We equip glasshouses and sell to growers of tomatoes, peppers and cucumbers. Their workers pick, prune and tie at heights that nobody reaches from the ground. They need a battery-driven scissor lift cart that carries one worker along the heating pipes between the rows. It must also drive over the concrete path from one row to the next and climb onto the pipes without being lifted by hand.

The air is warm and wet, and leaves and string lie about. The cart must be stoppable from the deck and from the ground, and the deck must come down from the ground with flat batteries. Our mechanics repair carts on the growers' premises with hand tools.

| Need | Target or limit |
|---|---|
| Rated load on the deck | 200 kg |
| Deck height | at least 2.6 m raised, at most 720 mm lowered |
| Full rise with rated load | at most 25 s |
| Travel speed | at least 50 m/min on pipes, 25 m/min on concrete |
| Length | at most 2.1 m |
| Width, with anything that swings | at most 1.0 m |
| Turning | within a path 2.2 m wide |
| Mass, empty | at most 480 kg |
| Worker's sideways push, deck raised, pipes 1 degree out of level | 200 N without tipping |
| Supply | 24 V, charged from a mains socket |
| Work on one charge | 100 full lifts and 3 km on pipes |
| Pipes (given) | 48.6 mm diameter at 550 mm centres; their end bend lies on the concrete |
| Volume | 300 a year |
| Factory cost | about 4,500 euros |

## Design

## What 550 mm of gauge allows

The pipes are only 275 mm either side of the middle, and the worker stands almost 3 m up. Tipping sideways is therefore the hardest case. The second is lift-off: a folded scissor gives its cylinder the worst leverage just when the full load must start to move.

| Choice | Taken | Rejected, and why |
|---|---|---|
| Stages | Three, 1,500 mm between end pins | Two. At 2.6 m the deck would overhang its rollers by 535 mm, against 253 mm |
| Cylinder | From the lowest to the highest stage | Pushing the bottom rollers along: 171 kN at lift-off |
| Floor to pipe | No wheel lift | Retracting floor wheels: another powered mechanism to buy and service |
| Steering | Two driven centre wheels, four castors | Steered axle. At 45 degrees and a 974 mm wheelbase it sweeps at least 2.7 m |
| Battery | Two lead-acid, low in the frame | Lithium: dearer, and its lower mass costs stability |

## Getting onto the pipes

The rail rollers have 110 mm treads that hang 43.7 mm over the floor, 4.9 mm below the top of a pipe. The cart takes that step at a run. Lifting one loaded axle takes 2,845 N × 4.9 mm = 14 J. At 0.52 m/s the loaded cart carries ½ × 580 × 0.52² = 78 J.

Coned flanges lead the pipe in and leave about 3.5 mm of side play. The floor wheels stand outside the pipes. With the cart on its floor wheels, the chain guard clears the bend by 12 mm, and the centre wheels' gearboxes clear the pipes by 6 mm.

## Driving

On pipes, a 400 W gearmotor turns the front axle through a 1:1 chain. It gives 18 N m / 0.055 m = 327 N. Rolling takes about 580 × 9.81 × 0.02 = 114 N. One driven axle is enough, which saves a second drive. Speed is π × 0.11 × 178 = 62 m/min.

On concrete, each 200 mm centre wheel has its own 30 N m gearmotor: 600 N together, at 31 m/min. Turning them opposite ways spins the cart on the spot. The rear castors are sprung, so that the centre wheels keep their grip. All three gearmotors have spring-applied brakes with hand release.

The rail axles run in pillow blocks. A quarter of the loaded weight acts 58 mm inside each bearing: 1,423 N × 58 mm = 83 N m, or about 66 MPa at a keyway in the 25 mm seat. Near tipping, one side takes all the weight and sees up to twice that.

## Lift-off

The load, an estimated 61 kg of deck and guards, and half of an estimated 160 kg of scissor weigh 3.35 kN. The deck starts by rising 5.64 mm per millimetre of stroke, so the cylinder needs 18.9 kN. A 50 mm bore at 120 bar gives 23.6 kN, or 22.4 kN after the seals. Pin friction uses part of the difference. The pump's 4.3 l/min moves the rod at 37 mm/s, and 670 mm of stroke takes 18 s.

The cylinder's line passes 140 mm from the tube that carries its foot: 22.4 kN × 140 mm = 3.14 kN m, half into each arm. A 60 × 40 × 6 arm sees 112 MPa there; with a 3 mm wall it would be 179 MPa, at a weld loaded on every lift. The two frames that carry the cylinder therefore have 6 mm walls, and so have both middle ones, which its push also loads. The other two have 3 mm, which saves about 22 kg.

The worst pivot carries an estimated 25 kN, still to be tested. It acts 32.5 mm from the pin's shoulder and puts about 380 MPa into the 28 mm seat. That rules out plain structural steel, so the pins are 42CrMo4. Fatigue at the pin's 0.5 mm shoulder fillet and at the foot tube's weld must still be worked out. Dry flanged bushes need no greasing in the wet.

## Materials and making at 300 a year

This volume doesn't pay for large press tools. Nearly everything is stock tube or flat sheet, welded in jigs.

| Pieces | Material | Process and what it asks |
|---|---|---|
| Chassis rails, posts, tracks | S235 tube 30 × 30 × 2.5, angle | Sawn, drilled, welded; most closed tubes get vents |
| Brackets, trays, plates | S235 | Laser cut, folded |
| Scissor arms, bosses | S355 | Sawn and turned; pivots reamed in line after welding |
| Pins, rail axles | 42CrMo4 | Turned, keyways milled |
| Rail rollers | Ductile iron | Sand cast with 2 degrees of draft, then turned |
| Track rollers | C45 | Turned |
| Deck's main frame | S355 tube and angle | Sawn, welded |
| Tread plate | Aluminium 5052, 3 mm | Cut, embossed, riveted |
| Hoops, front rails, gate | S355 pipe 26.9 × 2.6 | Bent |
| Covers, console | DC01, 1.5 mm | Laser cut, folded |

Gearmotors, wheels, castors, bearings, cylinder, power unit and most of the electrics are bought, and bolted or pinned on, so replacing them needs no welding.

## Keeping fingers and cables out of the scissor

The alarm sounds while the deck comes down. With the deck 200 mm up, descent stops, and goes on only after 3 s and a fresh turn of the switch. This and the tilt cut-out need the controller's program, which isn't in the model yet. Urethane pads carry the folded stack.

The 7 mm deck cable climbs the right side, inside the inner arms and outside the outer ones, where no arm sweeps. The hose turns at the lowest hinge and follows the left inner arm to the cylinder.

Two stop buttons, on the console and on the front panel, cut all drives. A pull cable on the front panel opens the lowering valve without power.

## Assembly and service

The welded chassis comes first, then ground controls, rail drive, power unit, electrics and batteries while the top is open, and the floor wheels. The lower and middle scissor frames follow, then the cylinder, the upper stage and the deck. Tread plate, mast, guards, covers and step close it.

To change batteries, the deck is raised and two 16 mm pins are dropped in behind the lower rollers. They prop it at about 2.3 m.

## Check against the brief

| Target | Verdict |
|---|---|
| 200 kg | To be tested; 22.4 kN against 18.9 kN before pin friction |
| Deck height | Met: 2.93 m and 645 mm, with a step at 323 mm |
| Rise | Met by calculation: 18 s |
| Speeds | Met at rated motor speed: 62 and 31 m/min |
| Length | Met: 1,824 mm |
| Width | Met: 770 mm over the castor seats, 907 mm with castors swung out. The entrance has a gate that opens inward over the deck, because a drop bar, swung over by hand, would reach 734 mm from the middle |
| Turning | Met: the step's corners sweep 1.96 m |
| Mass | To be tested: 380 kg planned, about 434 kg when the pieces are summed |
| 200 N push | To be tested, see below |
| 24 V, mains charging | Met: built-in charger |
| One charge | To be tested: 100 × 67 A × 18 s + 49 min × 21 A = 51 of 110 Ah |
| Climbing onto the pipes | Missed until the castors stay in line there, see below; the climb itself is to be tested |
| Stops, lowering without power | Met |
| Warm, wet air, leaves and string | Not shown: the controls are IP65 and the chain is guarded, but the gearmotors and pump motor need a stated sealing grade, and the axles a trial with string |
| Repair on site | Met for the units that are bolted on; to be tested for the cylinder, which goes in before the upper stage |
| 300 a year | Not shown: no press tools beyond a small punch for the ribs, but welding hours and jigs must be planned |
| Cost | Not costed; stock tube, lead-acid batteries and one driven rail axle serve it, but prices and hours must be summed against the 4,500 euros |

Tipping has the thinnest margin. With an 80 kg worker 127 mm off the middle, 380 × 9.81 × 0.275 + 80 × 9.81 × 0.148 = 1,141 N m hold the cart upright. The push at the top rail takes 200 × 3.97 = 794 N m; tilt and sway bring that to an estimated 1,050. The 58 kg of batteries supply 156 N m of the 1,141. A tilt switch leaves only lowering beyond 1 degree, and the cart must not be used on a narrower gauge.

Platform rules commonly ask for a guard of 1,100 mm. A top rail at 798 mm would take 60 N m less from the push but miss that height by 302 mm, so the hoops and front rails stand 1,102 mm over the deck, with mid rails at 545 mm. The rules also ask for a toe board, which has yet to be drawn. At the front, the handle is as high, above the console and the rails' ends on the mast. The gate is as high too; springs in its hinges close it against two stops. The cart must pass the tipping test with this guard before release, and handle, gate and front rails must be tested with a worker leaning on them. The front rails meet the mast 644 mm below their top, so a push of 200 N there can put up to 200 × 1.114 = 223 N m into the tab at a rail's foot; that 6 mm tab and its bolts must be calculated for it before release.

Off the floor, the castors hang free and can swing against the pipes, so the cart isn't ready for the pipes yet. Each swivel needs a light spring detent that holds the wheel in line there and gives way on concrete. Where it sits on the bought castor, and how hard it holds, must be worked out and tried before release; the model doesn't have it.

design.py (build123d, millimetres) builds the pieces and their assembly, and ends with product, the parts list, where each made piece names the folder of its shop programs. Its other words: bodies: what moves as one, the first standing still; joins: how the copies of a body hold; joints: a tree, each at 0 in the pose drawn; stops: copies that meet at the end of a range; loops: pins that close a linkage; couples: gears, screws, belts and cables; rolls: how it runs on the floor; cables: drawn only; order: each copy with the way it comes from, and how far; show: about six seconds of the product at work; along: threaded on before the wire is fixed; carries: the load of its use; yearly: how many are made in a year; spec: the ratings, loads, sizes and flows of such a product; drives: what moves each axis; tools: tool points with their payload. Part 1 of 5:

FILE: design.py
"""Greenhouse pipe-rail scissor lift cart: three stages, 200 kg, 24 V. The mast end (-x) is the front, -y the left side."""

import math

from build123d import *


# Stock: box tube (width, height, wall, corner), angle (width, height, wall), pipe (diameter, wall)
FRAME_TUBE = (30, 30, 2.5, 4)
SPACER_TUBE = (30, 20, 2.5, 4)
DECK_TUBE = (30, 20, 2, 3)
ARM_TUBE = (40, 60, 3, 4)
HEAVY_TUBE = (40, 60, 6, 8)  # the arms that the cylinder bends and stretches
CROSS_TUBE = (40, 30, 2, 4)
LUG_TUBE = (50, 50, 5, 8)
MAST_TUBE = (35, 35, 2, 4)
TRACK_ANGLE = (40, 40, 4)
KEEPER_ANGLE = (40, 20, 3)
NOSE_ANGLE = (75, 40, 4)
GUARD_PIPE = (26.9, 2.6)
MID_PIPE = (21.3, 2)
SOCKET_PIPE = (33.7, 3)
SLEEVE_PIPE, SLEEVE_SINK = (12, 1.5), 15  # where a bolt clamps across a tube: welded in a countersink and dressed flush
SHEET = 1.5  # covers and console
VENT = 4  # lets the air out of closed tubes
WELD_PLAY = 0.1  # a boss or sleeve drops into its hole
NUT_HOLE, NUT_HEAD = 9, 1.5  # blind rivet nuts M6 in the frame's tubes
CLEAR = {3: 3.4, 4: 4.5, 5: 5.5, 6: 6.6, 8: 9, 10: 11}  # clearance holes

# Chassis
FRAME_L, FRAME_W, FRAME_Z = 1590, 730, 218  # lower frame, and its underside
TUBE = FRAME_TUBE[0]
FRAME_TOP = FRAME_Z + TUBE
FRONT_X = -FRAME_L / 2
END_X, RAIL_Y = FRAME_L / 2 - TUBE / 2, FRAME_W / 2 - TUBE / 2
CROSS_X = (-483, 587)
BEARER_X, BEARER_L, BEAM_Y = 203, 688, 280
POST_Y = 195
BODY_W = 440  # upper frame and deck
SIDE_Y = BODY_W / 2
TRACK_Z, TRACK_END = 366, 812  # underside and rear end of the upper frame
KEEPER_X, KEEPER_GAP = 52, 1
ACCESS_D, ACCESS_Z = 25, 390
LOCK_D, LOCK_L, LOCK_Y, STOW_X = 16, 62, 206, (165, 115)  # two service pins, both stowed on the right side
LOCK_X = 640  # a pin behind each lower roller props the stack, and leaves the batteries free
SENSOR_D, SENSOR_L, SENSOR_THREAD = 12, 60, 56
SENSOR_Z, SENSOR_SUNK, SENSOR_LEAD = 386, 0.3, 8  # the upper sensor trips that far before a roller's axle stands in front of it
SENSOR_TAB, SENSOR_TAB_X, SENSOR_TAB_Z = (30, 106, 6), -300, 429
ARM_SENSOR_Z, ARM_SENSOR_GAP = (428, 467), 3  # two more look at the side of the lowest outer arm, and let go with the deck 35 and 200 up
REST_X, REST_CAP = -777, (36, 36, 4)  # the folded stack's front knees lie on two posts
COVER_L, COVER_Z, COVER_TOP, COVER_EDGE = 456, FRAME_TOP + NUT_HEAD, 396, 356
COVER_UPPER_X, COVER_UPPER_Z, COVER_LOWER_X, COVER_LOWER_Y = (-217, 160), 386, 217, 347
ISOLATOR_X, ISOLATOR_Z, ISOLATOR_FLANGE, ISOLATOR_SCREWS = 70, 322, (72, 72, 4), 56  # in the right cover
ISOLATOR_D, ISOLATOR_DEEP, ISOLATOR_STUDS = 54, 45, 32
CONTROL_PANEL, CONTROL_PANEL_Y, CONTROL_PANEL_Z = (240, 120, SHEET), -10, 292  # across the front end, away from the closing arms
ON_PANEL = {"Lowering pull": -85, "Lift switch": -25, "Stop button": 30, "Battery gauge": 80}  # the ground controls
PANEL_X, PANEL_Z, PANEL_W, PANEL_H = -631.5, 282, 265, 166
PANEL_SCREWS = (243, 142)
PANEL_BAR = (24, 6)
CHARGER, CHARGER_X = (198, 146, 55), -10  # its face stands off the panel's middle
INLET, INLET_BOX = (15, 26, 20), (60, 44, 26)  # IEC 60320 C14, in a box on its back: the plug goes in from the cart's open front, beside the post
STEP_Z, STEP_END, STEP_W, STEP_H, STEP_T = 323, 965, 350, 22, 3
STEP_TONGUE, STEP_BOLTS, STEP_ARM_Y, STEP_ARM_L = 320, (-120, 0, 120), 120, 140

# Batteries: BCI group 27, 306 x 173 x 225 over the poles
BATTERY, BATTERY_X, BATTERY_Y, BATTERY_Z = (306, 173, 203), 398, 125, 155
POLE_X, POLE_Y, POLE_D, POLE_H = 128, 59, 17, 22
POLE_CLAMP, POLE_CLAMP_ENDS, POLE_CLAMP_Z = (28, 13, 14), (-20, 26), 4  # ring, width of jaws and barrel, height; their reach; over the lid
STUD, BOOT_WALL, BOOT_STRETCH = (8, 12), 2, 0.03  # the M8 terminals, and the rubber boots on them and on the poles, made 3 % under size
TRAY_T, TRAY_W = 3, 440
CLAMP, CLAMP_BOLTS = (120, 116, 4), [(-40, -25), (40, 25)]
STRAP, STRAP_Z, STRAP_SCREWS = (338, 38, 3), 345, (324, -11)
STRAP_TAB = (14, 42, 6)  # one battery slides 30 out between its tabs; the other then lifts out between the propped arms

# Rail gear: 48.6 heating pipes at 550 centres. Their U-bend lies on the floor: the treads climb 5 onto it, and the chain guard passes 12 over it
AXLE_X, AXLE_D, AXLE_BAR, AXLE_L, JOURNAL_D = 700, 25, 28, 700, 20
BRACKET_W, BRACKET_Y, BRACKET_DEEP, BRACKET_Z, BRACKET_T = 132, 310, 48, 138, 4
BRACKET_GUSSET, BRACKET_LAP = (80, 76, 5), 30  # braces a front bracket, where the chain leaves no room for a tie
SOLE_T = 6
BLOCK_Y, BLOCK_H, BLOCK_BOLTS, BLOCK_FOOT, BLOCK_RING = 333, 33.3, 95, (127, 38, 14), (28.2, 31, 12.7)  # UCP204
AXLE_Z = BRACKET_Z - SOLE_T - BLOCK_H
SHOULDER_Y = BLOCK_Y - BLOCK_RING[2]
FLANGE_D, FLANGE_RIM, FLANGE_T, FLANGE_Y = 140, 6, 13, 307  # a cone from the rim to the tread leads the pipe in
TREAD_D, TREAD_END, HUB_D, HUB_END = 110, 63, 48, 81
POCKET_D, POCKET_DEEP, DRAFT = 92, 34, 2
SPACER_PIPE = (30, 2)  # takes the flange's thrust to the bearing
KEY_W, KEY_H, KEY_DEEP, KEY_TOP = 8, 7, 4, 15.8  # DIN 6885
ROLLER_KEY, ROLLER_KEY_Y, SPROCKET_KEY, ROLLER_SCREW = 40, 248, 22, 73
CHAIN_PITCH, CHAIN_LINKS, CHAIN_ROLLER, TEETH = 12.7, 44, 8.51, 14  # 08B-1
CHAIN_Y, CHAIN_ANGLE, SPROCKET_L, SPROCKET_T, SPROCKET_TIP, SPROCKET_HUB = 140, 60, 28, 7.2, 61.8, 41
CHAIN_SPAN = (CHAIN_LINKS - TEETH) * CHAIN_PITCH / 2
SPROCKET_KEY_Y = CHAIN_Y - SPROCKET_T / 2 + SPROCKET_L / 2
MOTOR_Y, MOTOR_PLATE_T, MOTOR_PLATE_Z = 117, 6, (150, 340)
MOTOR_BOLTS, MOTOR_PILOT, MOTOR_SLIDE = 84, 44, 8
BOND_AT = (92, 52)  # the frame's earth screw, from the motor's axis
CASE_SPAN = CHAIN_SPAN + MOTOR_SLIDE / 2
TIE_X, TIE_Z = 651, 183  # between the rear brackets
CASE_W, CASE_H, CASE_FOOT, CASE_SCREWS = 112, 48, (140, 22), (100, 138)  # the chain guard
CASE_REACH = 38  # its ends are pointed, so that its underside lies level, this far below the axle
CASE_SKIRT, CASE_EYE = 3, 32
SLOT_COVER, SLOT_SCREWS = (84, 40, 37), [(-27, -9), (27, -9)]

# Floor gear
WHEEL_D, WHEEL_W, WHEEL_Y, WHEEL_RIM, WHEEL_HUB = 200, 50, 312, 170, 46
HUB_WASHER = (13, 36, 6)
DRIVE_PLATE_W, DRIVE_PLATE_R, DRIVE_PLATE_T, DRIVE_PCD, DRIVE_PILOT = 150, 50, 6, 72, 50
DRIVE_Y = BEAM_Y + TUBE / 2
CASTOR_X, CASTOR_Y, CASTOR_H, CASTOR_D = 487, 330, 192, 150
CASTOR_PLATE, CASTOR_BOLTS, CASTOR_SEAT_T, SPACER_L = (156, 110, 5), (128, 86), 6, 100
FRONT_TRAIL, REAR_TRAIL = 33, 48

# Scissor
HALF, STAGE, STACK_Z = 750, 68, 436  # centre pin to knee pin; folded pitch; lowest centre pin
TAIL, END_OFFSET, END_R = 45, 10, 20
INNER_Y, OUTER_Y = 104, 156
FOLDED = math.asin(STAGE / (2 * HALF))
RAISED = math.radians(33.6)  # puts the deck at 2930
HINGE_X = HALF * math.cos(FOLDED) - END_OFFSET * math.sin(FOLDED)
RAISED_X = 2 * (HALF * math.cos(RAISED) - END_OFFSET * math.sin(RAISED)) - HINGE_X
BOSS_D, BOSS_L, INNER_BOSS_D, INNER_BOSS_L = 42, 49, 47, 60
PIN_D, PIN_SEAT, BUSH_D, BUSH_FLANGE = 35, 28, 39, 47
END_BOSS_D, END_BOSS_L, END_PIN_D, END_BUSH_D, END_FLANGE = 30, 44, 20, 23, 30
BUSH_L, BUSH_T, END_BUSH_L, END_BUSH_T = 26, 2, 21.5, 1.5  # ISO 3547
PIN_HEAD, PIN_FILLET, END_PLAY = 6, 0.5, 0.5
PIN_DRAW, PIN_WASHER = 0.3, (13, 35, 5)  # a pivot pin ends that far short of its hardened washer, DIN 6340
PIN_FLATS, END_PIN_FLATS, RAM_PIN_FLATS = 41, 24, 30  # for a spanner, on the heads
PIN_KEY, PIN_KEY_AT, PIN_KEY_TOP = 25, 22, PIN_SEAT / 2 + 3.3  # a pivot pin is keyed in its outer boss, DIN 6885
PIN_STOP, PIN_STOP_PLAY = (24, 8, PIN_HEAD), 0.2  # a flat of each hinge and ram pin lies against such a block
BOSS_SHIFT = (OUTER_Y - INNER_Y - BOSS_L - BUSH_T - END_PLAY) / 2
PIVOT_Y = OUTER_Y - BOSS_SHIFT - BOSS_L / 2  # the pivot pins' shoulders
INNER_BOSS_Y = PIVOT_Y - END_PLAY - BUSH_T - INNER_BOSS_L / 2
RUN_FIT, SEAT_FIT = 0.05, 0.03  # off the shafts
PIN_THREAD, PIN_CORE, PIN_TAPPED, PIN_DRILLED = 12, 10.2, 24, 30
TRACK_ROLLER_D, TRACK_ROLLER_W, TRACK_ROLLER_Y = 44, 25, 185
CLIP_GROOVE, CLIP_SLOT, CLIP_T, STUB_END = 19, 1.3, 1.2, 215  # DIN 471
CROSS_AT = {"lower inner": (-620, -330, 680), "middle inner": (-680, 100, 620), "upper inner": (100, 620), "lower outer": (715,), "upper outer": (-455,)}
CROSS_RISE = {"upper outer": 9}  # passes over the cylinder and the inner arms
WRAP_END, WRAP_LEG, WRAP_H, WRAP_T = 62, 96, 66, 3
WRAP_HOLE = BOSS_D + 11  # the boss is welded to its arm through this hole, and the fillet fills it
PAD_D, PAD_H, PAD_X = 35, 8, 692  # when the pads have given 2, the wraps of the outer frames meet as a hard stop
PAD_SCREW, PAD_WEB, PAD_POCKET = 5, 2, 10.5
HINGE_LUG, HINGE_LUG_R = (76, 44, 8), 12
# The cylinder spans all three stages, which keeps the loads on pins and arms low
FOOT_TUBE, FOOT_EYE = 296, (-80, -120)  # its foot: tube on the lower inner frame, and its pin from there
FOOT_HEEL_R, FOOT_THROAT_R = 120, 12  # the foot lug is cranked round the barrel, which stands nearly square to the arm when the deck is up
HEAD_TUBE, HEAD_EYE = -680, (55, 58)  # its head, on the upper inner frame
LUG_T, LUG_GAP, LUG_R, LUG_COLLAR, RAM_PIN_D, RAM_PIN_HEAD = 10, 37, 28, 88, 25, 36
RAM_BORE, RAM_ROD, RAM_TUBE, RAM_CLOSED, RAM_EYE, RAM_EYE_W = 50, 35, 60, 884, 50, 36
RAM_PORT, RAM_PORT_Y, RAM_VALVE_D = 62, -42, 24

CABLE_D, CABLE_OFF = 7, 29  # the deck cable, on the right side: inside the inner arms and outside the outer ones, where no arm sweeps
CLIP_AT = (INNER_Y + OUTER_Y) / 2  # the P-clips that lead it round the knees
HOSE_D, HOSE_OFF, HOSE_TIES = 12, 34, (-575, -400, -225, -50)  # on the left lower inner arm

# Power unit
PUMP_X, PUMP_Y, PUMP_Z, PUMP_BOLTS = -320, -65, 230, 82
CRADLE_W, CRADLE_T, CRADLE_Y, CRADLE_STEP, CRADLE_SCREWS = 66, 4, -75, -445, 40
CRADLE_Z = FRAME_Z - TUBE - NUT_HEAD

# Deck and guards
DECK_Z, DECK_END = 642, 800
DECK_UNDER = DECK_Z - TRACK_ANGLE[2]
JOIST_X, LEDGE_X, LEDGE_L, STRINGER_Y = (-200, -40, 140, 300), -715, 220, 60
WINDOW, WINDOW_R, WINDOW_Z = (44, 28), 8, 619
DECK_KEEPER_END, KEEPER_NOTCH = 775, 20
STITCH, STITCH_PITCH, STITCHES = (45, 2), 84, 9  # a shallow notch in the keeper's edge marks each stitch weld; the beads are left out
END_BAR_H, END_BAR_T = 50, 10  # it backs the rear sockets
SIDE_BAR, SIDE_BAR_X = (25, 5), (-660, 400)  # makes a channel of each deck side, up to the roller's way
PLATE_W, PLATE_T, PLATE_NOTCH = 432, 3, 34  # it lies on the sides, the nose and the end bar
PLATE_X, PLATE_END, PLATE_TOP = -730, DECK_END + END_BAR_T - 2, DECK_Z + PLATE_T
RIB_PITCH, RIB = 40, (22, 5, 1)  # the chequer ribs are embossed
RIVET_HOLE, RIVET_Y, RIVET_END = 4.9, 140, 20
HOOP_X, HOOP_SPAN, HOOP_Z, MID_Z, BEND_R = 304, 1010, 1734, 1190, 80  # the guard's top is 1102 over the deck
SOCKET_L, SOCKET_PLATE, SOCKET_FLOOR_T, KNOB_Z, REAR_PLATE_SHIFT = 90, (46, END_BAR_H, 3), 3, 616, 11
HOOP_Y = SIDE_Y + SOCKET_PLATE[2] + SOCKET_PIPE[0] / 2
FRONT_LEG_X, FRONT_LEG_Z, FRONT_RAIL_Z = -290, 578, 1090  # the front rails meet the mast below the console
FRONT_MID = (490, 25, 10)
RAIL_TAB, RAIL_TAB_BOLTS, RAIL_TAB_Z = (72, 36, 6), 50, 620
RAIL_FLANGE, RAIL_FLANGE_BOLTS = (80, 35, 6), 56
FRONT_LEG_Y = SIDE_Y + RAIL_TAB[2] + GUARD_PIPE[0] / 2
GATE_HINGE, GATE_PLAY = (20, 8, 30, 18, 5), 0.2  # barrel, pin, height of each half, reach and thickness of its flag
GATE_AT = (1290, 1610)  # heights of the hinges, and of the stops on the other post
GATE_STILE, GATE_STOP, GATE_GAP = (28, 6), (60, 30, 6), 8
GATE_Y = HOOP_Y - GUARD_PIPE[0] / 2 - GATE_HINGE[3]  # the hinges' axis
GATE_ROOT = GATE_Y - GATE_HINGE[3] - GATE_STILE[1]
GATE_LEG = HOOP_Y - GUARD_PIPE[0] - GATE_GAP  # the free side stands in line with the post, and the stops lie behind both
GATE_SWING = [0, 90.75]  # from the stops, inward, until it meets the side hoop

# Mast and console
MAST_X, MAST_FOOT, MAST_BOLTS, GUSSET = -764, (54, 200, 8), (32, 116), (45, 4)
MAST_HEAD = (120, 130, 5)  # spreads the handle's pull into the console's floor
PEDAL_LEAD_Z, LEAD_HOLE, CABLE_HOLE, CONSOLE_HOLE = 675, 12, 30, 25
TOOL_TRAY, TOOL_TRAY_T, TOOL_TRAY_Z = (105, 176, 60), 3, 981
CONSOLE, CONSOLE_X, CONSOLE_Z = (128, 430, 75), -768, 1531
CONSOLE_RIM, LID_SCREWS = (20, 2), [(x, y) for x in (-54, 54) for y in range(-204, 205, 136)]
LID_FOAM, LID_SEAT = 3, 2  # the gasket is squeezed by a third, until the lid meets the heads of its rivet nuts
LID_NUT_HOLE, LID_NUT_HEAD = 7, 10  # M5, closed end
LID_LIP, LID_PLAY, FRONT_LIP_L = 10, 1, 380  # drip lips
CONSOLE_WALL = CONSOLE[2] - LID_SEAT - CONSOLE_RIM[1]
LID_Z = CONSOLE_Z + CONSOLE[2] + SHEET
HANDLE_SPAN, HANDLE_Z, HANDLE_R = 403, HOOP_Z, 65  # it closes the guard at the front
HANDLE_X = CONSOLE_X - (CONSOLE[0] + GUARD_PIPE[0]) / 2
SWITCH_HOLE = 22.3  # IEC 60947-5-1
ON_LID = {"Joystick": (-22, -125), "Speed dial": (-5, -22), "Lift switch": (-5, 50), "Key switch": (18, 160)}
ALARM_AT = (-20, 110)  # on the lid
ON_WALL, WALL_Z = {"Start button": -85, "Stop button": 0}, 38
PEDAL_AT, PEDAL = (-472, 165, PLATE_TOP + RIB[2]), (106, 65, 34)

# Electrics
SHELF, SHELF_SCREWS = (372, 2 * BEAM_Y + 26, 2), (300, 2 * BEAM_Y)
SHELF_TOP = FRAME_Z + NUT_HEAD + SHELF[2]
BOX, BOX_AT, BOX_WALL, BOX_EARS, BOX_POSTS = (190, 120, 62), (-75, -150), 3, (204, 80), (174, 104)
GASKET_T, GASKET_SEAT, LID_STOP = 2.2, 1.5, 7  # foam, squeezed by a third until the lid meets its four stops
BOARD, BOARD_HOLES, BOARD_Z = (160, 90, 1.6), [(x, y) for x in (-75, 0, 75) for y in (-40, 40)], 10
GLANDS, GLAND_PITCH, GLAND_Z, PLUG_Y = 8, 19, 44, 22
DRIVER, DRIVER_AT, DRIVER_EARS = (90, 110, 38), [(-120, 130), (0, 130), (120, 130)], 124
CONTACTOR_AT, FUSE_AT, EARTH_AT, TILT_AT, SMALL_EARS = (85, -165), (155, -165), (155, -50), (85, -40), 76
BRANCH_AT, BRANCH_EARS = (126, 26), 100
GROMMET_D, GROMMET_AT = 16, [(0, -20), (0, 20)]

X, Y, Z = Vector(1, 0, 0), Vector(0, 1, 0), Vector(0, 0, 1)
UP = (Align.CENTER, Align.CENTER, Align.MIN)
SIDES = (-1, 1)


def on(origin, z=Z, x=None):
    """A place with its z axis, and its x axis where that matters."""
    return Location(Plane(origin, x_dir=x or (Y if abs(Vector(z).X) > 0.9 else X), z_dir=z))


def grid(along, across):
    return [(i * along / 2, j * across / 2) for i in SIDES for j in SIDES]


def bolt_circle(pcd):
    return grid(pcd / math.sqrt(2), pcd / math.sqrt(2))


def drill(d, depth, way, *spots):
    """Holes in the part that is being built, from each spot along way."""
    with Locations(*[on(spot, way) for spot in spots]):
        Cylinder(d / 2, depth, align=UP, mode=Mode.SUBTRACT)


def post(d, length, way, *spots):
    with Locations(*[on(spot, way) for spot in spots]):
        Cylinder(d / 2, length, align=UP)


def box_tube(section, length, mitred=False, vented=True):
    """A length of box tube along x, about its middle. Mitred, its long side is at -y."""
    w, h, wall, corner = section
    with BuildPart() as tube:
        with BuildSketch(Plane.YZ):
            RectangleRounded(w, h, corner)
            RectangleRounded(w - 2 * wall, h - 2 * wall, corner - wall, mode=Mode.SUBTRACT)
        extrude(amount=length / 2, both=True)
        if mitred:
            for end in SIDES:
                split(bisect_by=Plane((end * length / 2, -w / 2, 0), z_dir=(-end, -1, 0)))
        if vented:
            drill(VENT, h / 2, -Z, (0, 0, 0))
    return tube.part


def angle_bar(section, start, end, mitred=False):
    """A length of angle along x, with its heel on that axis and its legs toward +y and +z."""
    w, h, wall = section
    start, end = sorted((start, end))
    with BuildPart() as bar:
        with BuildSketch(Plane.YZ.offset(start)):
            Polygon((0, 0), (w, 0), (w, wall), (wall, wall), (wall, h), (0, h), align=None)
        extrude(amount=end - start)
        if mitred:
            split(bisect_by=Plane((start, 0, 0), z_dir=(1, -1, 0)))
            split(bisect_by=Plane((end, 0, 0), z_dir=(-1, -1, 0)))
    return bar.part


def bent_pipe(pipe, corners, radius):
    with BuildPart() as tube:
        with BuildLine() as path:
            FilletPolyline(*corners, radius=radius)
        with BuildSketch(Plane(corners[0], z_dir=Vector(corners[1]) - Vector(corners[0]))):
            Circle(pipe[0] / 2)
            Circle(pipe[0] / 2 - pipe[1], mode=Mode.SUBTRACT)
        sweep(path=path.wire())
    return tube.part


def bend_radius(t):
    return t if t < 4 else 1.25 * t


def folded(corners, t, width, plane=Plane.XZ):
    """A strip of sheet, bent along the middle line through corners, as wide to both sides of the plane."""
    with BuildPart() as strip:
        with BuildSketch(plane):
            for side in (Side.LEFT, Side.RIGHT):
                with BuildLine():
                    FilletPolyline(*corners, radius=bend_radius(t) + t / 2)
                    offset(amount=t / 2, side=side)
                make_face()
        extrude(amount=width / 2, both=True)
    return strip.part


def flat(size, holes=(), corner=2):
    """A rectangular plate on z = 0, with holes (diameter, x, y)."""
    with BuildPart() as plate:
        with BuildSketch():
            RectangleRounded(size[0], size[1], corner) if corner else Rectangle(size[0], size[1])
            for d, x, y in holes:
                with Locations((x, y)):
                    Circle(d / 2, mode=Mode.SUBTRACT)
        extrude(amount=size[2])
    return plate.part


def turned(profile):
    """A round piece about z, from its half section (radius, z)."""
    with BuildPart() as piece:
        with BuildSketch(Plane.XZ):
            Polygon(*profile, align=None)
        revolve(axis=Axis.Z)
    return piece.part


def washer(bore, outside, t):
    return turned([(bore / 2, 0), (outside / 2, 0), (outside / 2, t), (bore / 2, t)])


def open_box(size, t):
    """A tray of sheet on z = 0: four walls folded up, the long ones lapping the corners."""
    length, width, high = size
    zone, gap = t + bend_radius(t), 0.5
    with BuildPart() as tray:
        for span, across, plane in ((length, width, Plane.XZ), (width, length, Plane.YZ)):
            wall = (span - t) / 2
            add(folded([(-wall, high), (-wall, t / 2), (wall, t / 2), (wall, high)], t, across - 2 * zone, plane))
        with Locations(*[(side * (length - t) / 2, 0, zone + t) for side in SIDES]):
            Box(t, width, high - zone - t, align=UP)
        with Locations(*[(0, side * (width - t) / 2, zone + t) for side in SIDES]):
            Box(length - 2 * (t + gap), t, high - zone - t, align=UP)
    return tray.part


def ribs(start, columns, rows):
    """The chequer pattern: (x, y, angle) of each rib."""
    return [(start + i * RIB_PITCH, (j - (rows - 1) / 2) * RIB_PITCH, 45 if (i + j) % 2 else -45) for i in range(columns) for j in range(rows)]


def emboss(pattern, t):
    """Raises ribs in the sheet that is being built, which lies on z = 0."""
    length, width, high = RIB
    with BuildPart() as rib:
        with BuildSketch():
            Rectangle(length + 2 * high, width + 2 * high)
        extrude(amount=high, taper=45)
    for z, mode in ((t, Mode.ADD), (0, Mode.SUBTRACT)):
        with Locations(*[Location((x, y, z), (0, 0, angle)) for x, y, angle in pattern]):
            add(rib.part, mode=mode)


# ---------------------------------------------------------------- chassis

def make_side_rail():
    with BuildPart() as rail:
        add(box_tube(FRAME_TUBE, FRAME_L, mitred=True))
        drill(NUT_HOLE, TUBE, Z, *[(end * COVER_LOWER_X, RAIL_Y - COVER_LOWER_Y, 0) for end in SIDES])  # cover
    return rail.part


def make_end_rail():
    return box_tube(FRAME_TUBE, FRAME_W, mitred=True)


def make_cross_rail():
    with BuildPart() as rail:
        add(box_tube(FRAME_TUBE, FRAME_W - 2 * TUBE))
        drill(NUT_HOLE, TUBE, -Z, *[(CRADLE_Y + end * CRADLE_SCREWS / 2, 0, 0) for end in SIDES])  # pump cradle
    return rail.part


def make_bearer():
    with BuildPart() as bearer:
        add(box_tube(FRAME_TUBE, BEARER_L, vented=False))
        drill(NUT_HOLE, TUBE, -Z, *[(CRADLE_Y + end * CRADLE_SCREWS / 2, 0, 0) for end in SIDES])  # pump cradle
    return bearer.part


def make_drive_beam():
    with BuildPart() as beam:
        add(box_tube(FRAME_TUBE, 2 * BEARER_X - TUBE, vented=False))
        drill(NUT_HOLE, TUBE, Z, *[(end * SHELF_SCREWS[0] / 2, 0, 0) for end in SIDES])  # shelf
    return beam.part


def make_short_post():
    return box_tube(FRAME_TUBE, TRACK_Z - FRAME_TOP)


def make_long_post():
    return box_tube(FRAME_TUBE, TRACK_Z - FRAME_Z)


SLEEVE_HOLE = SLEEVE_PIPE[0] + WELD_PLAY
STEP_SEATS = [((y, 0, side * SPACER_TUBE[1] / 2), side * Z) for y in STEP_BOLTS for side in SIDES]  # mouth, and the way out of it


def sleeve_seats(seats, wall):
    with Locations(*[on(*seat) for seat in seats]):
        CounterSinkHole(SLEEVE_HOLE / 2, SLEEVE_SINK / 2, wall, 90)


def make_step_rail():
    with BuildPart() as rail:
        add(box_tube(SPACER_TUBE, 2 * POST_Y - TUBE, vented=False))
        sleeve_seats(STEP_SEATS, SPACER_TUBE[2])
    return rail.part


def crush_sleeve(length):
    outside, wall = SLEEVE_PIPE
    return washer(outside - 2 * wall, outside, length)


def make_step_sleeve():
    return crush_sleeve(SPACER_TUBE[1])


def make_step_arm():
    return box_tube(SPACER_TUBE, STEP_ARM_L, vented=False)


def make_hinge_beam():
    """Under the front of the upper frame, where the stack's hinges stand."""
    return box_tube(FRAME_TUBE, 2 * POST_Y - TUBE)


SENSOR_X, SENSOR_Y = RAISED_X - SENSOR_LEAD, SIDE_Y - TRACK_ANGLE[2] + SENSOR_SUNK
ARM_SENSOR_Y = OUTER_Y + ARM_TUBE[0] / 2 + ARM_SENSOR_GAP


def lock_holes(right):
    return (LOCK_X, *(STOW_X if right else STOW_X[:1]))


def track(hand):
    """The upper frame's side; the right one (hand -1) lies turned about, and takes the upper sensor."""
    with BuildPart() as side:
        add(angle_bar(TRACK_ANGLE, hand * FRONT_X, hand * TRACK_END, mitred=True))
        wall = TRACK_ANGLE[2]
        drill(ACCESS_D, wall, Y, (-hand * HINGE_X, 0, ACCESS_Z - TRACK_Z))
        drill(4, wall, Y, *[(hand * x, 0, COVER_UPPER_Z - TRACK_Z) for x in COVER_UPPER_X])  # M4, cover
        drill(LOCK_D + 0.5, wall, Z, *[(hand * x, SIDE_Y - LOCK_Y, 0) for x in lock_holes(hand < 0)])
        if hand < 0:
            drill(SENSOR_D, wall, Y, (-SENSOR_X, 0, SENSOR_Z - TRACK_Z))  # M12 x 1
    return side.part


def make_left_track():
    return track(1)


def make_right_track():
    return track(-1)


def make_sensor_tab():
    return flat(SENSOR_TAB, [(SENSOR_D, 0, z - SENSOR_TAB_Z) for z in ARM_SENSOR_Z])  # M12 x 1


REST_TOP = STACK_Z - REST_X * math.tan(FOLDED) - (ARM_TUBE[1] / 2 + PAD_H + REST_CAP[2]) / math.cos(FOLDED)
REST_L = REST_TOP - TRACK_Z - TRACK_ANGLE[2]


def make_rest_post():
    """Along x from its foot; its top is cut to the slope of the folded arm."""
    with BuildPart() as rest:
        with Locations((REST_L, 0, 0)):
            add(box_tube(SPACER_TUBE, 2 * REST_L, vented=False))
        split(bisect_by=Plane((REST_L, 0, 0), z_dir=(-math.cos(FOLDED), 0, -math.sin(FOLDED))))
    return rest.part


def make_rest_cap():
    return flat(REST_CAP, [(PAD_SCREW, 0, 0)], 6)  # M5, rest pad


def make_track_end():
    return angle_bar(TRACK_ANGLE, -SIDE_Y, SIDE_Y, mitred=True)


def keeper(hand):
    with BuildPart() as bar:
        add(angle_bar(KEEPER_ANGLE, hand * KEEPER_X, hand * TRACK_END))
        drill(LOCK_D + 0.5, KEEPER_ANGLE[2], Z, *[(hand * x, SIDE_Y + KEEPER_ANGLE[2] - LOCK_Y, 0) for x in lock_holes(hand > 0)])
    return bar.part


def make_left_keeper():
    return keeper(-1)


def make_right_keeper():
    return keeper(1)


def make_hinge_lug():
    """The hinge pin is at the origin; the edges at -x and -y are welded."""
    length, high, t = HINGE_LUG
    back = -FRONT_X - TRACK_ANGLE[2] - HINGE_X
    with BuildPart() as lug:
        with BuildSketch() as outline:
            with Locations((length / 2 - back, 0)):
                Rectangle(length, high)
            fillet(outline.vertices().group_by(Axis.X)[-1].sort_by(Axis.Y)[-1], HINGE_LUG_R)
            Circle(END_PIN_D / 2, mode=Mode.SUBTRACT)
        extrude(amount=t / 2, both=True)
    return lug.part


def make_pin_stop():
    return flat(PIN_STOP, corner=1)


def make_roller_bracket():
    wall, web = (BRACKET_W - BRACKET_T) / 2, BRACKET_T / 2
    return folded([(-wall, BRACKET_DEEP), (-wall, web), (wall, web), (wall, BRACKET_DEEP)], BRACKET_T, FRAME_Z - BRACKET_Z)


def make_axle_tie():
    return box_tube(FRAME_TUBE, 2 * BRACKET_Y)


def make_bracket_gusset():
    """The origin is where the bracket's web meets the frame; its heel laps on the bracket's flange."""
    reach, high, t = BRACKET_GUSSET
    with BuildPart() as gusset:
        with BuildSketch():
            Polygon((-BRACKET_LAP, 0), (-BRACKET_LAP, -high), (0, -high), (reach, -2 * t), (reach, 0), align=None)
        extrude(amount=t / 2, both=True)
    return gusset.part


def make_bracket_sole():
    across = BLOCK_Y - BRACKET_Y - BRACKET_DEEP / 2
    return flat((BRACKET_W, BRACKET_DEEP, SOLE_T), [(CLEAR[10], end * BLOCK_BOLTS / 2, across) for end in SIDES], 3)


def make_castor_spacer():
    return box_tube(SPACER_TUBE, SPACER_L, vented=False)


def make_castor_seat():
    return flat((*CASTOR_PLATE[:2], CASTOR_SEAT_T), [(CLEAR[10], *spot) for spot in grid(*CASTOR_BOLTS)], 4)


def make_drive_plate():
    """The centre wheel's axis is at the origin."""
    top = FRAME_Z - WHEEL_D / 2 - 5
    with BuildPart() as plate:
        with BuildSketch():
            Polygon((-DRIVE_PLATE_R, 0), (DRIVE_PLATE_R, 0), (DRIVE_PLATE_W / 2, top - TUBE), (DRIVE_PLATE_W / 2, top), (-DRIVE_PLATE_W / 2, top), (-DRIVE_PLATE_W / 2, top - TUBE), align=None)
            Circle(DRIVE_PLATE_R)
            Circle(DRIVE_PILOT / 2 + 0.2, mode=Mode.SUBTRACT)
            with Locations(*bolt_circle(DRIVE_PCD)):
                Circle(CLEAR[8] / 2, mode=Mode.SUBTRACT)
        extrude(amount=DRIVE_PLATE_T)
    return plate.part


def make_hub_washer():
    return washer(*HUB_WASHER)


MOTOR_X, MOTOR_Z = CHAIN_SPAN * math.cos(math.radians(CHAIN_ANGLE)) - AXLE_X, AXLE_Z + CHAIN_SPAN * math.sin(math.radians(CHAIN_ANGLE))
CASE_SLANT = 90 - CHAIN_ANGLE


def case_end(y, inset=0):
    """How far the guard's slanted end lies from its middle, at y from the chain's centre line."""
    slant = math.radians(CASE_SLANT)
    return CASE_SPAN / 2 + (CASE_REACH - inset - y * math.sin(slant)) / math.cos(slant)


def make_motor_plate():
    """The rail gearmotor's axis is at the origin; slots along the chain set its tension, and a tongue backs the chain guard."""
    front, rear = FRONT_X + TUBE - MOTOR_X, CROSS_X[0] - TUBE / 2 - MOTOR_X
    low, high = (z - MOTOR_Z for z in MOTOR_PLATE_Z)
    along, half = Rot(0, 0, CHAIN_ANGLE), CASE_W / 2
    middle, axle = along * Pos(CASE_SPAN / 2 - CHAIN_SPAN, 0), Pos((along * Pos(-CHAIN_SPAN, 0)).position)
    with BuildPart() as plate:
        with BuildSketch():
            with Locations(((front + rear) / 2, (low + high) / 2)):
                RectangleRounded(rear - front, high - low, 10)
            with Locations(middle):
                Polygon((0, half), (-case_end(half), half), (-case_end(0), 0), (-case_end(half), -half), (0, -half), align=None)
                RectangleRounded(CASE_FOOT[0], CASE_W + 2 * CASE_FOOT[1], 10)
            with Locations(along):
                SlotCenterToCenter(MOTOR_SLIDE, MOTOR_PILOT + 0.4, mode=Mode.SUBTRACT)
            with Locations(*[along * Pos(*spot) for spot in grid(MOTOR_BOLTS, MOTOR_BOLTS)]):
                SlotCenterToCenter(MOTOR_SLIDE, CLEAR[8], mode=Mode.SUBTRACT)
            with Locations(*[middle * Pos(*spot) for spot in grid(*CASE_SCREWS)], *[axle * Pos(*spot) for spot in SLOT_SCREWS], BOND_AT):
                Circle(3, mode=Mode.SUBTRACT)  # M6: chain guard, slot cover and earth
            with Locations(axle * Pos(0, -CASE_EYE)):
                SlotCenterToCenter(2 * CASE_EYE, CASE_EYE, rotation=90, mode=Mode.SUBTRACT)  # the axle comes in from below
        extrude(amount=MOTOR_PLATE_T)
    return plate.part


def make_chain_guard():
    """One half of the guard, about its middle; the two meet round the axle."""
    mid, zone, seam = SHEET / 2, SHEET + bend_radius(SHEET), 0.5
    wall, top, edge = CASE_W / 2 - mid, CASE_H - mid, CASE_W / 2 - zone
    tip, heel = Vector(case_end(seam, zone), seam), Vector(case_end(edge, zone), edge)
    flange = folded([(-1, top), (zone - mid, top), (zone - mid, CASE_SKIRT)], SHEET, (tip - heel).length)
    with BuildPart() as guard:
        add(folded([(seam, top), (wall, top), (wall, zone + SHEET)], SHEET, 2 * heel.X, Plane.YZ))
        add(folded([(wall, top - zone), (wall, mid), (CASE_W / 2 + CASE_FOOT[1], mid)], SHEET, CASE_FOOT[0], Plane.YZ))
        with BuildSketch(Plane.XY.offset(CASE_H)):
            Polygon((-tip.X, seam), (tip.X, seam), (heel.X, edge), (-heel.X, edge), align=None)
        extrude(amount=-SHEET)
        with Locations(*[Location((end * (tip + heel).X / 2, (seam + edge) / 2, 0), (0, 0, 90 - end * CHAIN_ANGLE)) for end in SIDES]):
            add(flange)
        split(bisect_by=Plane((0, seam, 0), z_dir=Y))
        with BuildSketch(Plane.XY.offset(CASE_H)):
            with GridLocations(CASE_SPAN, 0, 2, 1):
                Circle(CASE_EYE / 2)
        extrude(amount=-SHEET, mode=Mode.SUBTRACT)
        drill(CLEAR[6], SHEET, Z, *[(x, y, 0) for x, y in grid(*CASE_SCREWS) if y > 0])
    return guard.part


def make_slot_cover():
    """Closes the motor plate's slot under the axle, which is at the origin."""
    top, bottom, deep = SLOT_COVER
    with BuildPart() as cover:
        with BuildSketch() as outline:
            Polygon((top / 2, 0), (-top / 2, 0), (-bottom / 2, -deep), (bottom / 2, -deep), align=None)
            fillet(outline.vertices(), 2)
            Circle(CASE_EYE / 2, mode=Mode.SUBTRACT)
            with Locations(*SLOT_SCREWS):
                Circle(CLEAR[6] / 2, mode=Mode.SUBTRACT)
        extrude(amount=SHEET)
    return cover.part


def make_battery_tray():
    """Hangs between the rear bearer and the rear cross rail; its floor's top is z = 0."""
    front, rear = BEARER_X + (TUBE + TRAY_T) / 2 - BATTERY_X, CROSS_X[1] - (TUBE + TRAY_T) / 2 - BATTERY_X
    with BuildPart() as tray:
        add(folded([(front, FRAME_Z - 6 - BATTERY_Z), (front, -TRAY_T / 2), (rear, -TRAY_T / 2), (rear, FRAME_TOP - 6 - BATTERY_Z)], TRAY_T, TRAY_W))
        drill(CLEAR[8], TRAY_T, -Z, *[(x, y, 0) for x, y in CLAMP_BOLTS])
    return tray.part


def make_battery_clamp():
    return flat(CLAMP, [(CLEAR[8], *spot) for spot in CLAMP_BOLTS], 6)


def make_battery_strap():
    return flat(STRAP, [(CLEAR[6], end * STRAP_SCREWS[0] / 2, STRAP_SCREWS[1]) for end in SIDES])


def make_strap_tab():
    return flat(STRAP_TAB, [(6, 0, STRAP_Z + STRAP_SCREWS[1] - TRACK_Z + STRAP_TAB[1] / 2)], 0)  # M6


def make_panel_bar():
    return flat((PANEL_BAR[0], 2 * (TRACK_Z - PANEL_Z), PANEL_BAR[1]), [(6, 0, end * PANEL_SCREWS[1] / 2) for end in SIDES], 0)  # M6


def make_charger_panel():
    with BuildPart() as panel:
        add(flat((PANEL_W, PANEL_H, SHEET), [(CLEAR[6], *spot) for spot in grid(*PANEL_SCREWS)]))
        with BuildSketch():
            with Locations((CHARGER_X, 0)):
                RectangleRounded(CHARGER[0] + 1, CHARGER[1] + 1, 8.5)
        extrude(amount=SHEET, mode=Mode.SUBTRACT)
    return panel.part


def make_control_panel():
    return flat(CONTROL_PANEL, [(SWITCH_HOLE, CONTROL_PANEL_Y - y, 0) for y in ON_PANEL.values()], 4)


def make_pump_cradle():
    """Screwed under the front cross rail and the front bearer; its floor's top is z = 0, the pump's axis x = 0."""
    front, rear, mid = CROSS_X[0] - PUMP_X, -BEARER_X - PUMP_X, -CRADLE_T / 2
    with BuildPart() as cradle:
        add(folded([(front - TUBE / 2, mid + TUBE), (CRADLE_STEP - PUMP_X, mid + TUBE), (CRADLE_STEP - PUMP_X, mid), (rear + TUBE / 2, mid)], CRADLE_T, CRADLE_W))
        drill(CLEAR[6], 2 * TUBE, -Z, *[(x, side * CRADLE_SCREWS / 2, TUBE) for x in (front, rear) for side in SIDES])
        drill(CLEAR[10], CRADLE_T, -Z, *[(end * PUMP_BOLTS / 2, PUMP_Y - CRADLE_Y, 0) for end in SIDES])
    return cradle.part


SHELF_HOLES = ([(BOX_AT[0] + x, BOX_AT[1] + y) for x, y in grid(*BOX_EARS)] + [(x, y + end * DRIVER_EARS / 2) for x, y in DRIVER_AT for end in SIDES]
               + [(x, y + end * SMALL_EARS / 2) for x, y in (CONTACTOR_AT, FUSE_AT, EARTH_AT, TILT_AT) for end in SIDES] + [(BRANCH_AT[0] + end * BRANCH_EARS / 2, BRANCH_AT[1]) for end in SIDES])


def make_shelf():
    return flat(SHELF, [(CLEAR[6], *spot) for spot in grid(*SHELF_SCREWS)] + [(GROMMET_D, *spot) for spot in GROMMET_AT] + [(CLEAR[4], *spot) for spot in SHELF_HOLES], 5)


def cover(hand):
    """Its wall lies on y = 0 and its foot on z = 0; the right one (hand -1) lies turned about, and takes the isolator."""
    mid = SHEET / 2
    with BuildPart() as sheet:
        add(folded([(-mid, COVER_TOP - COVER_Z), (-mid, mid), (SIDE_Y - COVER_EDGE, mid)], SHEET, COVER_L, Plane.YZ))
        drill(CLEAR[4], SHEET, -Y, *[(hand * x, 0, COVER_UPPER_Z - COVER_Z) for x in COVER_UPPER_X])
        drill(CLEAR[6], SHEET, Z, *[(end * COVER_LOWER_X, SIDE_Y - COVER_LOWER_Y, 0) for end in SIDES])
        if hand < 0:
            drill(ISOLATOR_D + 1, SHEET, -Y, (-ISOLATOR_X, 0, ISOLATOR_Z - COVER_Z))
            drill(CLEAR[4], SHEET, -Y, *[(x - ISOLATOR_X, 0, z + ISOLATOR_Z - COVER_Z) for x, z in grid(ISOLATOR_SCREWS, ISOLATOR_SCREWS)])
    return sheet.part


def make_left_cover():
    return cover(1)


def make_right_cover():
    return cover(-1)


STEP_ROOT, STEP_TIP = TUBE / 2, STEP_END - END_X  # from the step rail's middle
STEP_RIBS = ribs(40, 4, 8)


def make_step():
    """Its tongue is bolted on the step rail, and its tread lies on the two step arms."""
    mid, zone, wall = STEP_T / 2, STEP_T + bend_radius(STEP_T), (STEP_W - STEP_T) / 2
    low = STEP_T - STEP_H
    with BuildPart() as step:
        add(folded([(-STEP_ROOT, mid), (STEP_TIP - mid, mid), (STEP_TIP - mid, low)], STEP_T, STEP_W - 2 * zone))
        with Locations(((STEP_ROOT + STEP_TIP - zone) / 2, 0, 0)):
            add(folded([(-wall, low), (-wall, mid), (wall, mid), (wall, low)], STEP_T, STEP_TIP - zone - STEP_ROOT, Plane.YZ))
        with Locations(*[(0, side * (STEP_TONGUE + STEP_W) / 4, 0) for side in SIDES]):
            Box(TUBE, (STEP_W - STEP_TONGUE) / 2, 4 * STEP_T, mode=Mode.SUBTRACT)
        drill(CLEAR[8], STEP_T, Z, *[(0, y, 0) for y in STEP_BOLTS])
        emboss(STEP_RIBS, STEP_T)
    return step.part


# ---------------------------------------------------------------- rail gear

AXLE_KEYS = [(-ROLLER_KEY_Y, ROLLER_KEY), (SPROCKET_KEY_Y, SPROCKET_KEY), (ROLLER_KEY_Y, ROLLER_KEY)]  # middle, length


def axle_end():
    """From the tip inward: journal, seat for roller and sprocket, and the bar."""
    r, journal, end, collar = (AXLE_D - SEAT_FIT) / 2, (JOURNAL_D - SEAT_FIT) / 2, AXLE_L / 2, CHAIN_Y - SPROCKET_T / 2
    return [(journal - 1, end), (journal, end - 1), (journal, SHOULDER_Y), (r - 0.5, SHOULDER_Y), (r, SHOULDER_Y - 0.5), (r, collar), (AXLE_BAR / 2, collar)]


def make_rail_axle():
    half = [(0, AXLE_L / 2), *axle_end()]
    with BuildPart() as axle:
        add(turned([(x, -z) for x, z in half] + half[::-1]))
        with BuildSketch(Plane.YZ.offset(AXLE_D / 2 - KEY_DEEP)):
            for middle, length in AXLE_KEYS:
                with Locations((0, middle)):
                    SlotOverall(length, KEY_W, rotation=90)
        extrude(amount=KEY_DEEP, mode=Mode.SUBTRACT)
    return axle.part


def roller_pocket():
    """The cast recess between rim and hub, open to the inboard side."""
    lean, floor = POCKET_DEEP * math.tan(math.radians(DRAFT)), TREAD_END - POCKET_DEEP
    with BuildPart() as pocket:
        with BuildSketch(Plane.XZ) as section:
            Polygon((HUB_D / 2 + lean, floor), (POCKET_D / 2 - lean, floor), (POCKET_D / 2, TREAD_END), (HUB_D / 2, TREAD_END), align=None)
            fillet(section.vertices().group_by(Axis.Y)[0], 5)
        revolve(axis=Axis.Z)
    return pocket.part


def make_rail_roller():
    """The flange's outer face is z = 0; the pipe runs on the tread, with 4 of play to the cone, which keeps it 9 from the centre wheel."""
    bore, flange, tread, hub = AXLE_D / 2, FLANGE_D / 2, TREAD_D / 2, HUB_D / 2
    with BuildPart() as roller:
        add(turned([(bore + 0.5, 0), (flange - 1, 0), (flange, 1), (flange, FLANGE_RIM), (tread, FLANGE_T), (tread, TREAD_END - 1), (tread - 1, TREAD_END), (hub, TREAD_END),
                    (hub, HUB_END - 1), (hub - 1, HUB_END), (bore, HUB_END), (bore, 0.5)]))
        add(roller_pocket(), mode=Mode.SUBTRACT)
        with Locations((KEY_TOP / 2, 0, 0)):
            Box(KEY_TOP, KEY_W, HUB_END, align=UP, mode=Mode.SUBTRACT)
        drill(8, HUB_D, X, (0, 0, ROLLER_SCREW))  # M8 set screw, on the key
    return roller.part


def make_roller_spacer():
    outside, wall = SPACER_PIPE
    return washer(outside - 2 * wall, outside, SHOULDER_Y - FLANGE_Y)


# ---------------------------------------------------------------- scissor

KNEE_ARM_HOLES, INNER_ARM_HOLES = ([(d, x, 0) for x in (-HALF, 0, HALF)] for d in (BOSS_D, INNER_BOSS_D))
END_ARM_HOLES, BASE_ARM_HOLES = ([*holes[:2], (END_BOSS_D, HALF, -END_OFFSET)] for holes in (KNEE_ARM_HOLES, INNER_ARM_HOLES))


def knee_arm(holes):
    """An arm of the middle stage."""
    with BuildPart() as arm:
        add(box_tube(HEAVY_TUBE, 2 * (HALF + TAIL), vented=False))
        for d, x, z in holes:
            drill(d + WELD_PLAY, ARM_TUBE[0], Y, (x, -ARM_TUBE[0] / 2, z))
    return arm.part


def make_middle_arm():
    with BuildPart() as arm:
        add(knee_arm(KNEE_ARM_HOLES))
        drill(PAD_SCREW, ARM_TUBE[1] / 2, Z, (-PAD_X, 0, 0))  # M5, rest pad
    return arm.part


def make_middle_inner_arm():
    return knee_arm(INNER_ARM_HOLES)


def end_arm(tube, holes):
    """An arm of the lowest or the highest stage: its end is rounded about the hinge or roller."""
    length = 2 * HALF + TAIL + END_R
    with BuildPart() as arm:
        with Locations(((END_R - TAIL) / 2, 0, 0)):
            add(box_tube(tube, length, vented=False))
        with BuildSketch(Plane.XZ) as outline:
            with Locations(((END_R - TAIL) / 2, 0)):
                Rectangle(length, ARM_TUBE[1])
            fillet(outline.vertices().group_by(Axis.X)[-1], END_R)
        extrude(amount=ARM_TUBE[0], both=True, mode=Mode.INTERSECT)
        for d, x, z in holes:
            drill(d + WELD_PLAY, ARM_TUBE[0], Y, (x, -ARM_TUBE[0] / 2, z))
    return arm.part


def make_end_arm():
    with BuildPart() as arm:
        add(end_arm(ARM_TUBE, END_ARM_HOLES))
        drill(PAD_SCREW, ARM_TUBE[1] / 2, Z, (PAD_X, 0, 0))  # M5, rest pad
    return arm.part


def make_base_arm():
    return end_arm(HEAVY_TUBE, BASE_ARM_HOLES)


def sleeve(outside, bore, length):
    r, b, end, edge = outside / 2, bore / 2, length / 2, 0.5
    return turned([(b + edge, -end), (r - edge, -end), (r, edge - end), (r, end - edge), (r - edge, end), (b + edge, end), (b, end - edge), (b, edge - end)])


def make_outer_boss():
    with BuildPart() as boss:
        add(sleeve(BOSS_D, PIN_SEAT, BOSS_L))
        with Locations((PIN_KEY_TOP / 2, 0, 0)):
            Box(PIN_KEY_TOP, KEY_W, BOSS_L, mode=Mode.SUBTRACT)
    return boss.part


def make_inner_boss():
    return sleeve(INNER_BOSS_D, BUSH_D, INNER_BOSS_L)


def make_hinge_boss():
    return sleeve(END_BOSS_D, END_BUSH_D, END_BOSS_L)


def pin_outline(head, d, journal, seat=None, seat_length=0):
    """From the tip down to the head's back; a shoulder, where there is one, lies at z = 0."""
    r, h, under = (d - RUN_FIT) / 2, head / 2, -journal
    tip = [((seat - SEAT_FIT) / 2 - 1, seat_length), ((seat - SEAT_FIT) / 2, seat_length - 1), ((seat - SEAT_FIT) / 2, 0), (r - 0.3, 0), (r, -0.3)] if seat else [(r - 1, 0), (r, -1)]
    return [*tip, (r, under), (h - 0.5, under), (h, under - 0.5), (h, under - PIN_HEAD + 1), (h - 1, under - PIN_HEAD)]


def inside_corners(outline):
    """Where a cylinder meets the shoulder behind it."""
    return [b for a, b, c in zip(outline, outline[1:], outline[2:]) if a[0] == b[0] < c[0] and b[1] == c[1]]

def pin(outline, flats):
    """With its tapped tip, and two flats on the head that face along y."""
    tip, back, core, head = outline[0][1], outline[-1][1], PIN_CORE / 2, 2 * outline[-2][0]
    hole = [(0, tip - PIN_DRILLED - 0.6 * core), (core, tip - PIN_DRILLED), (core, tip - PIN_TAPPED), (PIN_THREAD / 2, tip - PIN_TAPPED), (PIN_THREAD / 2, tip)]
    with BuildPart() as piece:
        with BuildSketch(Plane.XZ) as section:
            Polygon(*hole, *outline, (0, back), align=None)
            fillet([section.vertices().sort_by_distance(corner)[0] for corner in inside_corners(outline)], PIN_FILLET)
        revolve(axis=Axis.Z)
        with Locations(*[(0, side * (flats + head) / 2, back) for side in SIDES]):
            Box(head, head, PIN_HEAD, align=UP, mode=Mode.SUBTRACT)
    return piece.part


LUG_OFF = END_BOSS_L / 2 + END_BUSH_T + END_PLAY + HINGE_LUG[2] / 2  # a hinge has a lug on each side of its arm
HINGE_PACK, RAM_PACK = 2 * LUG_OFF + HINGE_LUG[2], LUG_GAP + 2 * LUG_T
PIVOT_PIN = pin_outline(BUSH_FLANGE, PIN_D, INNER_BOSS_L + 2 * (BUSH_T + END_PLAY), PIN_SEAT, BOSS_L - PIN_DRAW)
HINGE_PIN = pin_outline(END_FLANGE, END_PIN_D, HINGE_PACK + END_PLAY)
RAM_PIN = pin_outline(RAM_PIN_HEAD, RAM_PIN_D, RAM_PACK + END_PLAY)


def make_pivot_pin():
    with BuildPart() as piece:
        add(pin(PIVOT_PIN, PIN_FLATS))
        with BuildSketch(Plane.YZ.offset(PIN_SEAT / 2 - KEY_DEEP)):
            with Locations((0, PIN_KEY_AT)):
                SlotOverall(PIN_KEY, KEY_W, rotation=90)
        extrude(amount=KEY_DEEP, mode=Mode.SUBTRACT)
    return piece.part


def make_hinge_pin():
    return pin(HINGE_PIN, END_PIN_FLATS)


def make_ram_pin():
    return pin(RAM_PIN, RAM_PIN_FLATS)


CLIP_Y = TRACK_ROLLER_Y + TRACK_ROLLER_W + 0.3


def stub_outline(arm_y):
    """A roller's axle, welded through its arm: from the tip inward, z measured from the cart's middle."""
    r, collar, shoulder, back = (END_PIN_D - RUN_FIT) / 2, END_BOSS_D / 2, TRACK_ROLLER_Y - 0.3, arm_y - ARM_TUBE[0] / 2 - 3
    return [(r - 0.5, STUB_END), (r, STUB_END - 0.5), (r, shoulder), (collar - 0.5, shoulder), (collar, shoulder - 0.5), (collar, back + 0.5), (collar - 0.5, back)]


def stub(arm_y):
    outline = stub_outline(arm_y)
    with BuildPart() as axle:
        add(turned([(0, STUB_END), *outline, (0, outline[-1][1])]))
        with BuildSketch(Plane.XY.offset(CLIP_Y)):
            Circle(END_PIN_D)
            Circle(CLIP_GROOVE / 2, mode=Mode.SUBTRACT)
        extrude(amount=CLIP_SLOT, mode=Mode.SUBTRACT)
    return axle.part


def make_lower_stub():
    return stub(OUTER_Y)


def make_upper_stub():
    return stub(INNER_Y)


def make_track_roller():
    return sleeve(TRACK_ROLLER_D, END_BUSH_D, TRACK_ROLLER_W)


def make_inner_cross_tube():
    return box_tube(CROSS_TUBE, 2 * INNER_Y - ARM_TUBE[0])


def make_outer_cross_tube():
    return box_tube(CROSS_TUBE, 2 * OUTER_Y - ARM_TUBE[0])


def make_lug_tube():
    return box_tube(LUG_TUBE, 2 * INNER_Y - ARM_TUBE[0])


def ram_lug(eye, web):
    """Threaded on the lug tube, whose middle is the origin; a web joins collar and eye."""
    with BuildPart() as lug:
        with BuildSketch() as outline:
            Circle(LUG_COLLAR / 2)
            add(web)
            with Locations(eye):
                Circle(LUG_R)
                Circle(RAM_PIN_D / 2, mode=Mode.SUBTRACT)
            RectangleRounded(LUG_TUBE[0] + 0.2, LUG_TUBE[1] + 0.2, LUG_TUBE[3], mode=Mode.SUBTRACT)
        extrude(outline.sketch, amount=LUG_T / 2, both=True)
    return lug.part


def make_foot_lug():
    (x, y), collar = FOOT_EYE, LUG_COLLAR / 2
    throat, heel = (-collar, y + LUG_R), (collar, y - LUG_R)
    with BuildSketch() as web:
        Polygon((-collar, 0), throat, (x, y + LUG_R), (x, y - LUG_R), heel, (collar, 0), align=None)
        fillet(web.vertices().sort_by_distance(throat)[0], FOOT_THROAT_R)
        fillet(web.vertices().sort_by_distance(heel)[0], FOOT_HEEL_R)
    return ram_lug(FOOT_EYE, web.sketch)


def make_head_lug():
    reach, angle = math.hypot(*HEAD_EYE), math.degrees(math.atan2(HEAD_EYE[1], HEAD_EYE[0]))
    collar = LUG_COLLAR / 2
    lean = math.asin((collar - LUG_R) / reach)
    flank = [(collar * math.sin(lean), collar * math.cos(lean)), (reach + LUG_R * math.sin(lean), LUG_R * math.cos(lean))]
    with BuildSketch() as web:
        Polygon(*[(x, -y) for x, y in flank], *flank[::-1], rotation=angle, align=None)
    return ram_lug(HEAD_EYE, web.sketch)


def make_end_wrap():
    """Closes an outer frame beyond the knee, whose axis is y."""
    wall, web, tip = OUTER_Y + (ARM_TUBE[0] + WRAP_T) / 2, WRAP_END - WRAP_T / 2, WRAP_END - WRAP_LEG
    with BuildPart() as wrap:
        add(folded([(tip, -wall), (web, -wall), (web, wall), (tip, wall)], WRAP_T, WRAP_H, Plane.XY))
        drill(WRAP_HOLE, 4 * wall, Y, (0, -2 * wall, 0))
        drill(5, WRAP_T, -X, *[(WRAP_END, side * CLIP_AT, 0) for side in SIDES])  # M5, cable clip
    return wrap.part


# ---------------------------------------------------------------- deck

def deck_side(hand):
    """Its heel is the deck's top edge; the left one (hand -1) lies turned about."""
    wall = TRACK_ANGLE[2]
    with BuildPart() as side:
        add(angle_bar(TRACK_ANGLE, hand * FRONT_X, hand * DECK_END))
        with BuildSketch(Plane.XZ):
            with Locations((-hand * HINGE_X, DECK_Z - WINDOW_Z)):
                RectangleRounded(*WINDOW, WINDOW_R)
        extrude(amount=-wall, mode=Mode.SUBTRACT)
        drill(CLEAR[8], wall, Y, *[(hand * (FRONT_LEG_X + end * RAIL_TAB_BOLTS / 2), 0, DECK_Z - RAIL_TAB_Z) for end in SIDES])
    return side.part


def make_left_deck_side():
    return deck_side(-1)


def make_right_deck_side():
    return deck_side(1)


def make_deck_nose():
    reach, mast = SIDE_Y - TRACK_ANGLE[0], MAST_X - FRONT_X
    with BuildPart() as nose:
        add(angle_bar(NOSE_ANGLE, -reach, reach))
        drill(CLEAR[8], NOSE_ANGLE[2], Z, *[(y, mast + x, 0) for x, y in grid(*MAST_BOLTS)])
        drill(12, NOSE_ANGLE[2], Z, (0, mast, 0))  # M12 x 1.5, cable gland
    return nose.part


JOIST_L, JOIST_NOTCH = BODY_W - 2 * TRACK_ANGLE[2], TRACK_ANGLE[0] - TRACK_ANGLE[2] + 0.5
STRINGER_L = DECK_END - JOIST_X[-1] - DECK_TUBE[0] / 2


def riveted_tube(length, *spots):
    with BuildPart() as tube:
        add(box_tube(DECK_TUBE, length, vented=False))
        drill(RIVET_HOLE, DECK_TUBE[1], Z, *[(x, 0, 0) for x in spots])
    return tube.part


def make_joist():
    """Its ends are notched to pass under the deck sides' flanges, so that the tops are flush."""
    with BuildPart() as joist:
        add(riveted_tube(JOIST_L, -RIVET_Y, RIVET_Y))
        with Locations(*[(end * JOIST_L / 2, 0, DECK_TUBE[1] / 2) for end in SIDES]):
            Box(2 * JOIST_NOTCH, 2 * DECK_TUBE[0], 2 * TRACK_ANGLE[2], mode=Mode.SUBTRACT)
    return joist.part


def make_stringer():
    return riveted_tube(STRINGER_L, STRINGER_L / 2 - RIVET_END)


def make_ledge():
    return box_tube(DECK_TUBE, LEDGE_L, vented=False)


def make_deck_end():
    return flat((BODY_W, END_BAR_H, END_BAR_T), corner=0)


SIDE_BAR_L = SIDE_BAR_X[1] - SIDE_BAR_X[0]


def make_side_bar():
    return flat((SIDE_BAR_L, *SIDE_BAR), corner=0)


def make_deck_corner():
    """Closes a deck side's front end, and ties the hinge lug to it."""
    width, high, t = TRACK_ANGLE
    return flat((width - t, high - t, t), corner=0)


def make_deck_keeper():
    """Its flange stops short at the ends, where the rollers come in."""
    width, high, t = KEEPER_ANGLE
    length = DECK_KEEPER_END - KEEPER_X
    with BuildPart() as bar:
        add(folded([(width, t / 2), (t / 2, t / 2), (t / 2, high)], t, length, Plane.YZ))
        with Locations(*[(end * (length - KEEPER_NOTCH) / 2, width / 2, 0) for end in SIDES]):
            Box(KEEPER_NOTCH, width, 2 * t + bend_radius(t), align=UP, mode=Mode.SUBTRACT)
        with Locations((0, 0, high - STITCH[1])):
            with GridLocations(STITCH_PITCH, 0, STITCHES, 1):
                Box(STITCH[0], 2 * t, STITCH[1], align=UP, mode=Mode.SUBTRACT)
    return bar.part


PLATE_RIBS = [(x, y, angle) for x, y, angle in ribs(-680, 37, 11) if x < PLATE_END - PLATE_NOTCH - RIB[0] or abs(y) < PLATE_W / 2 - PLATE_NOTCH]
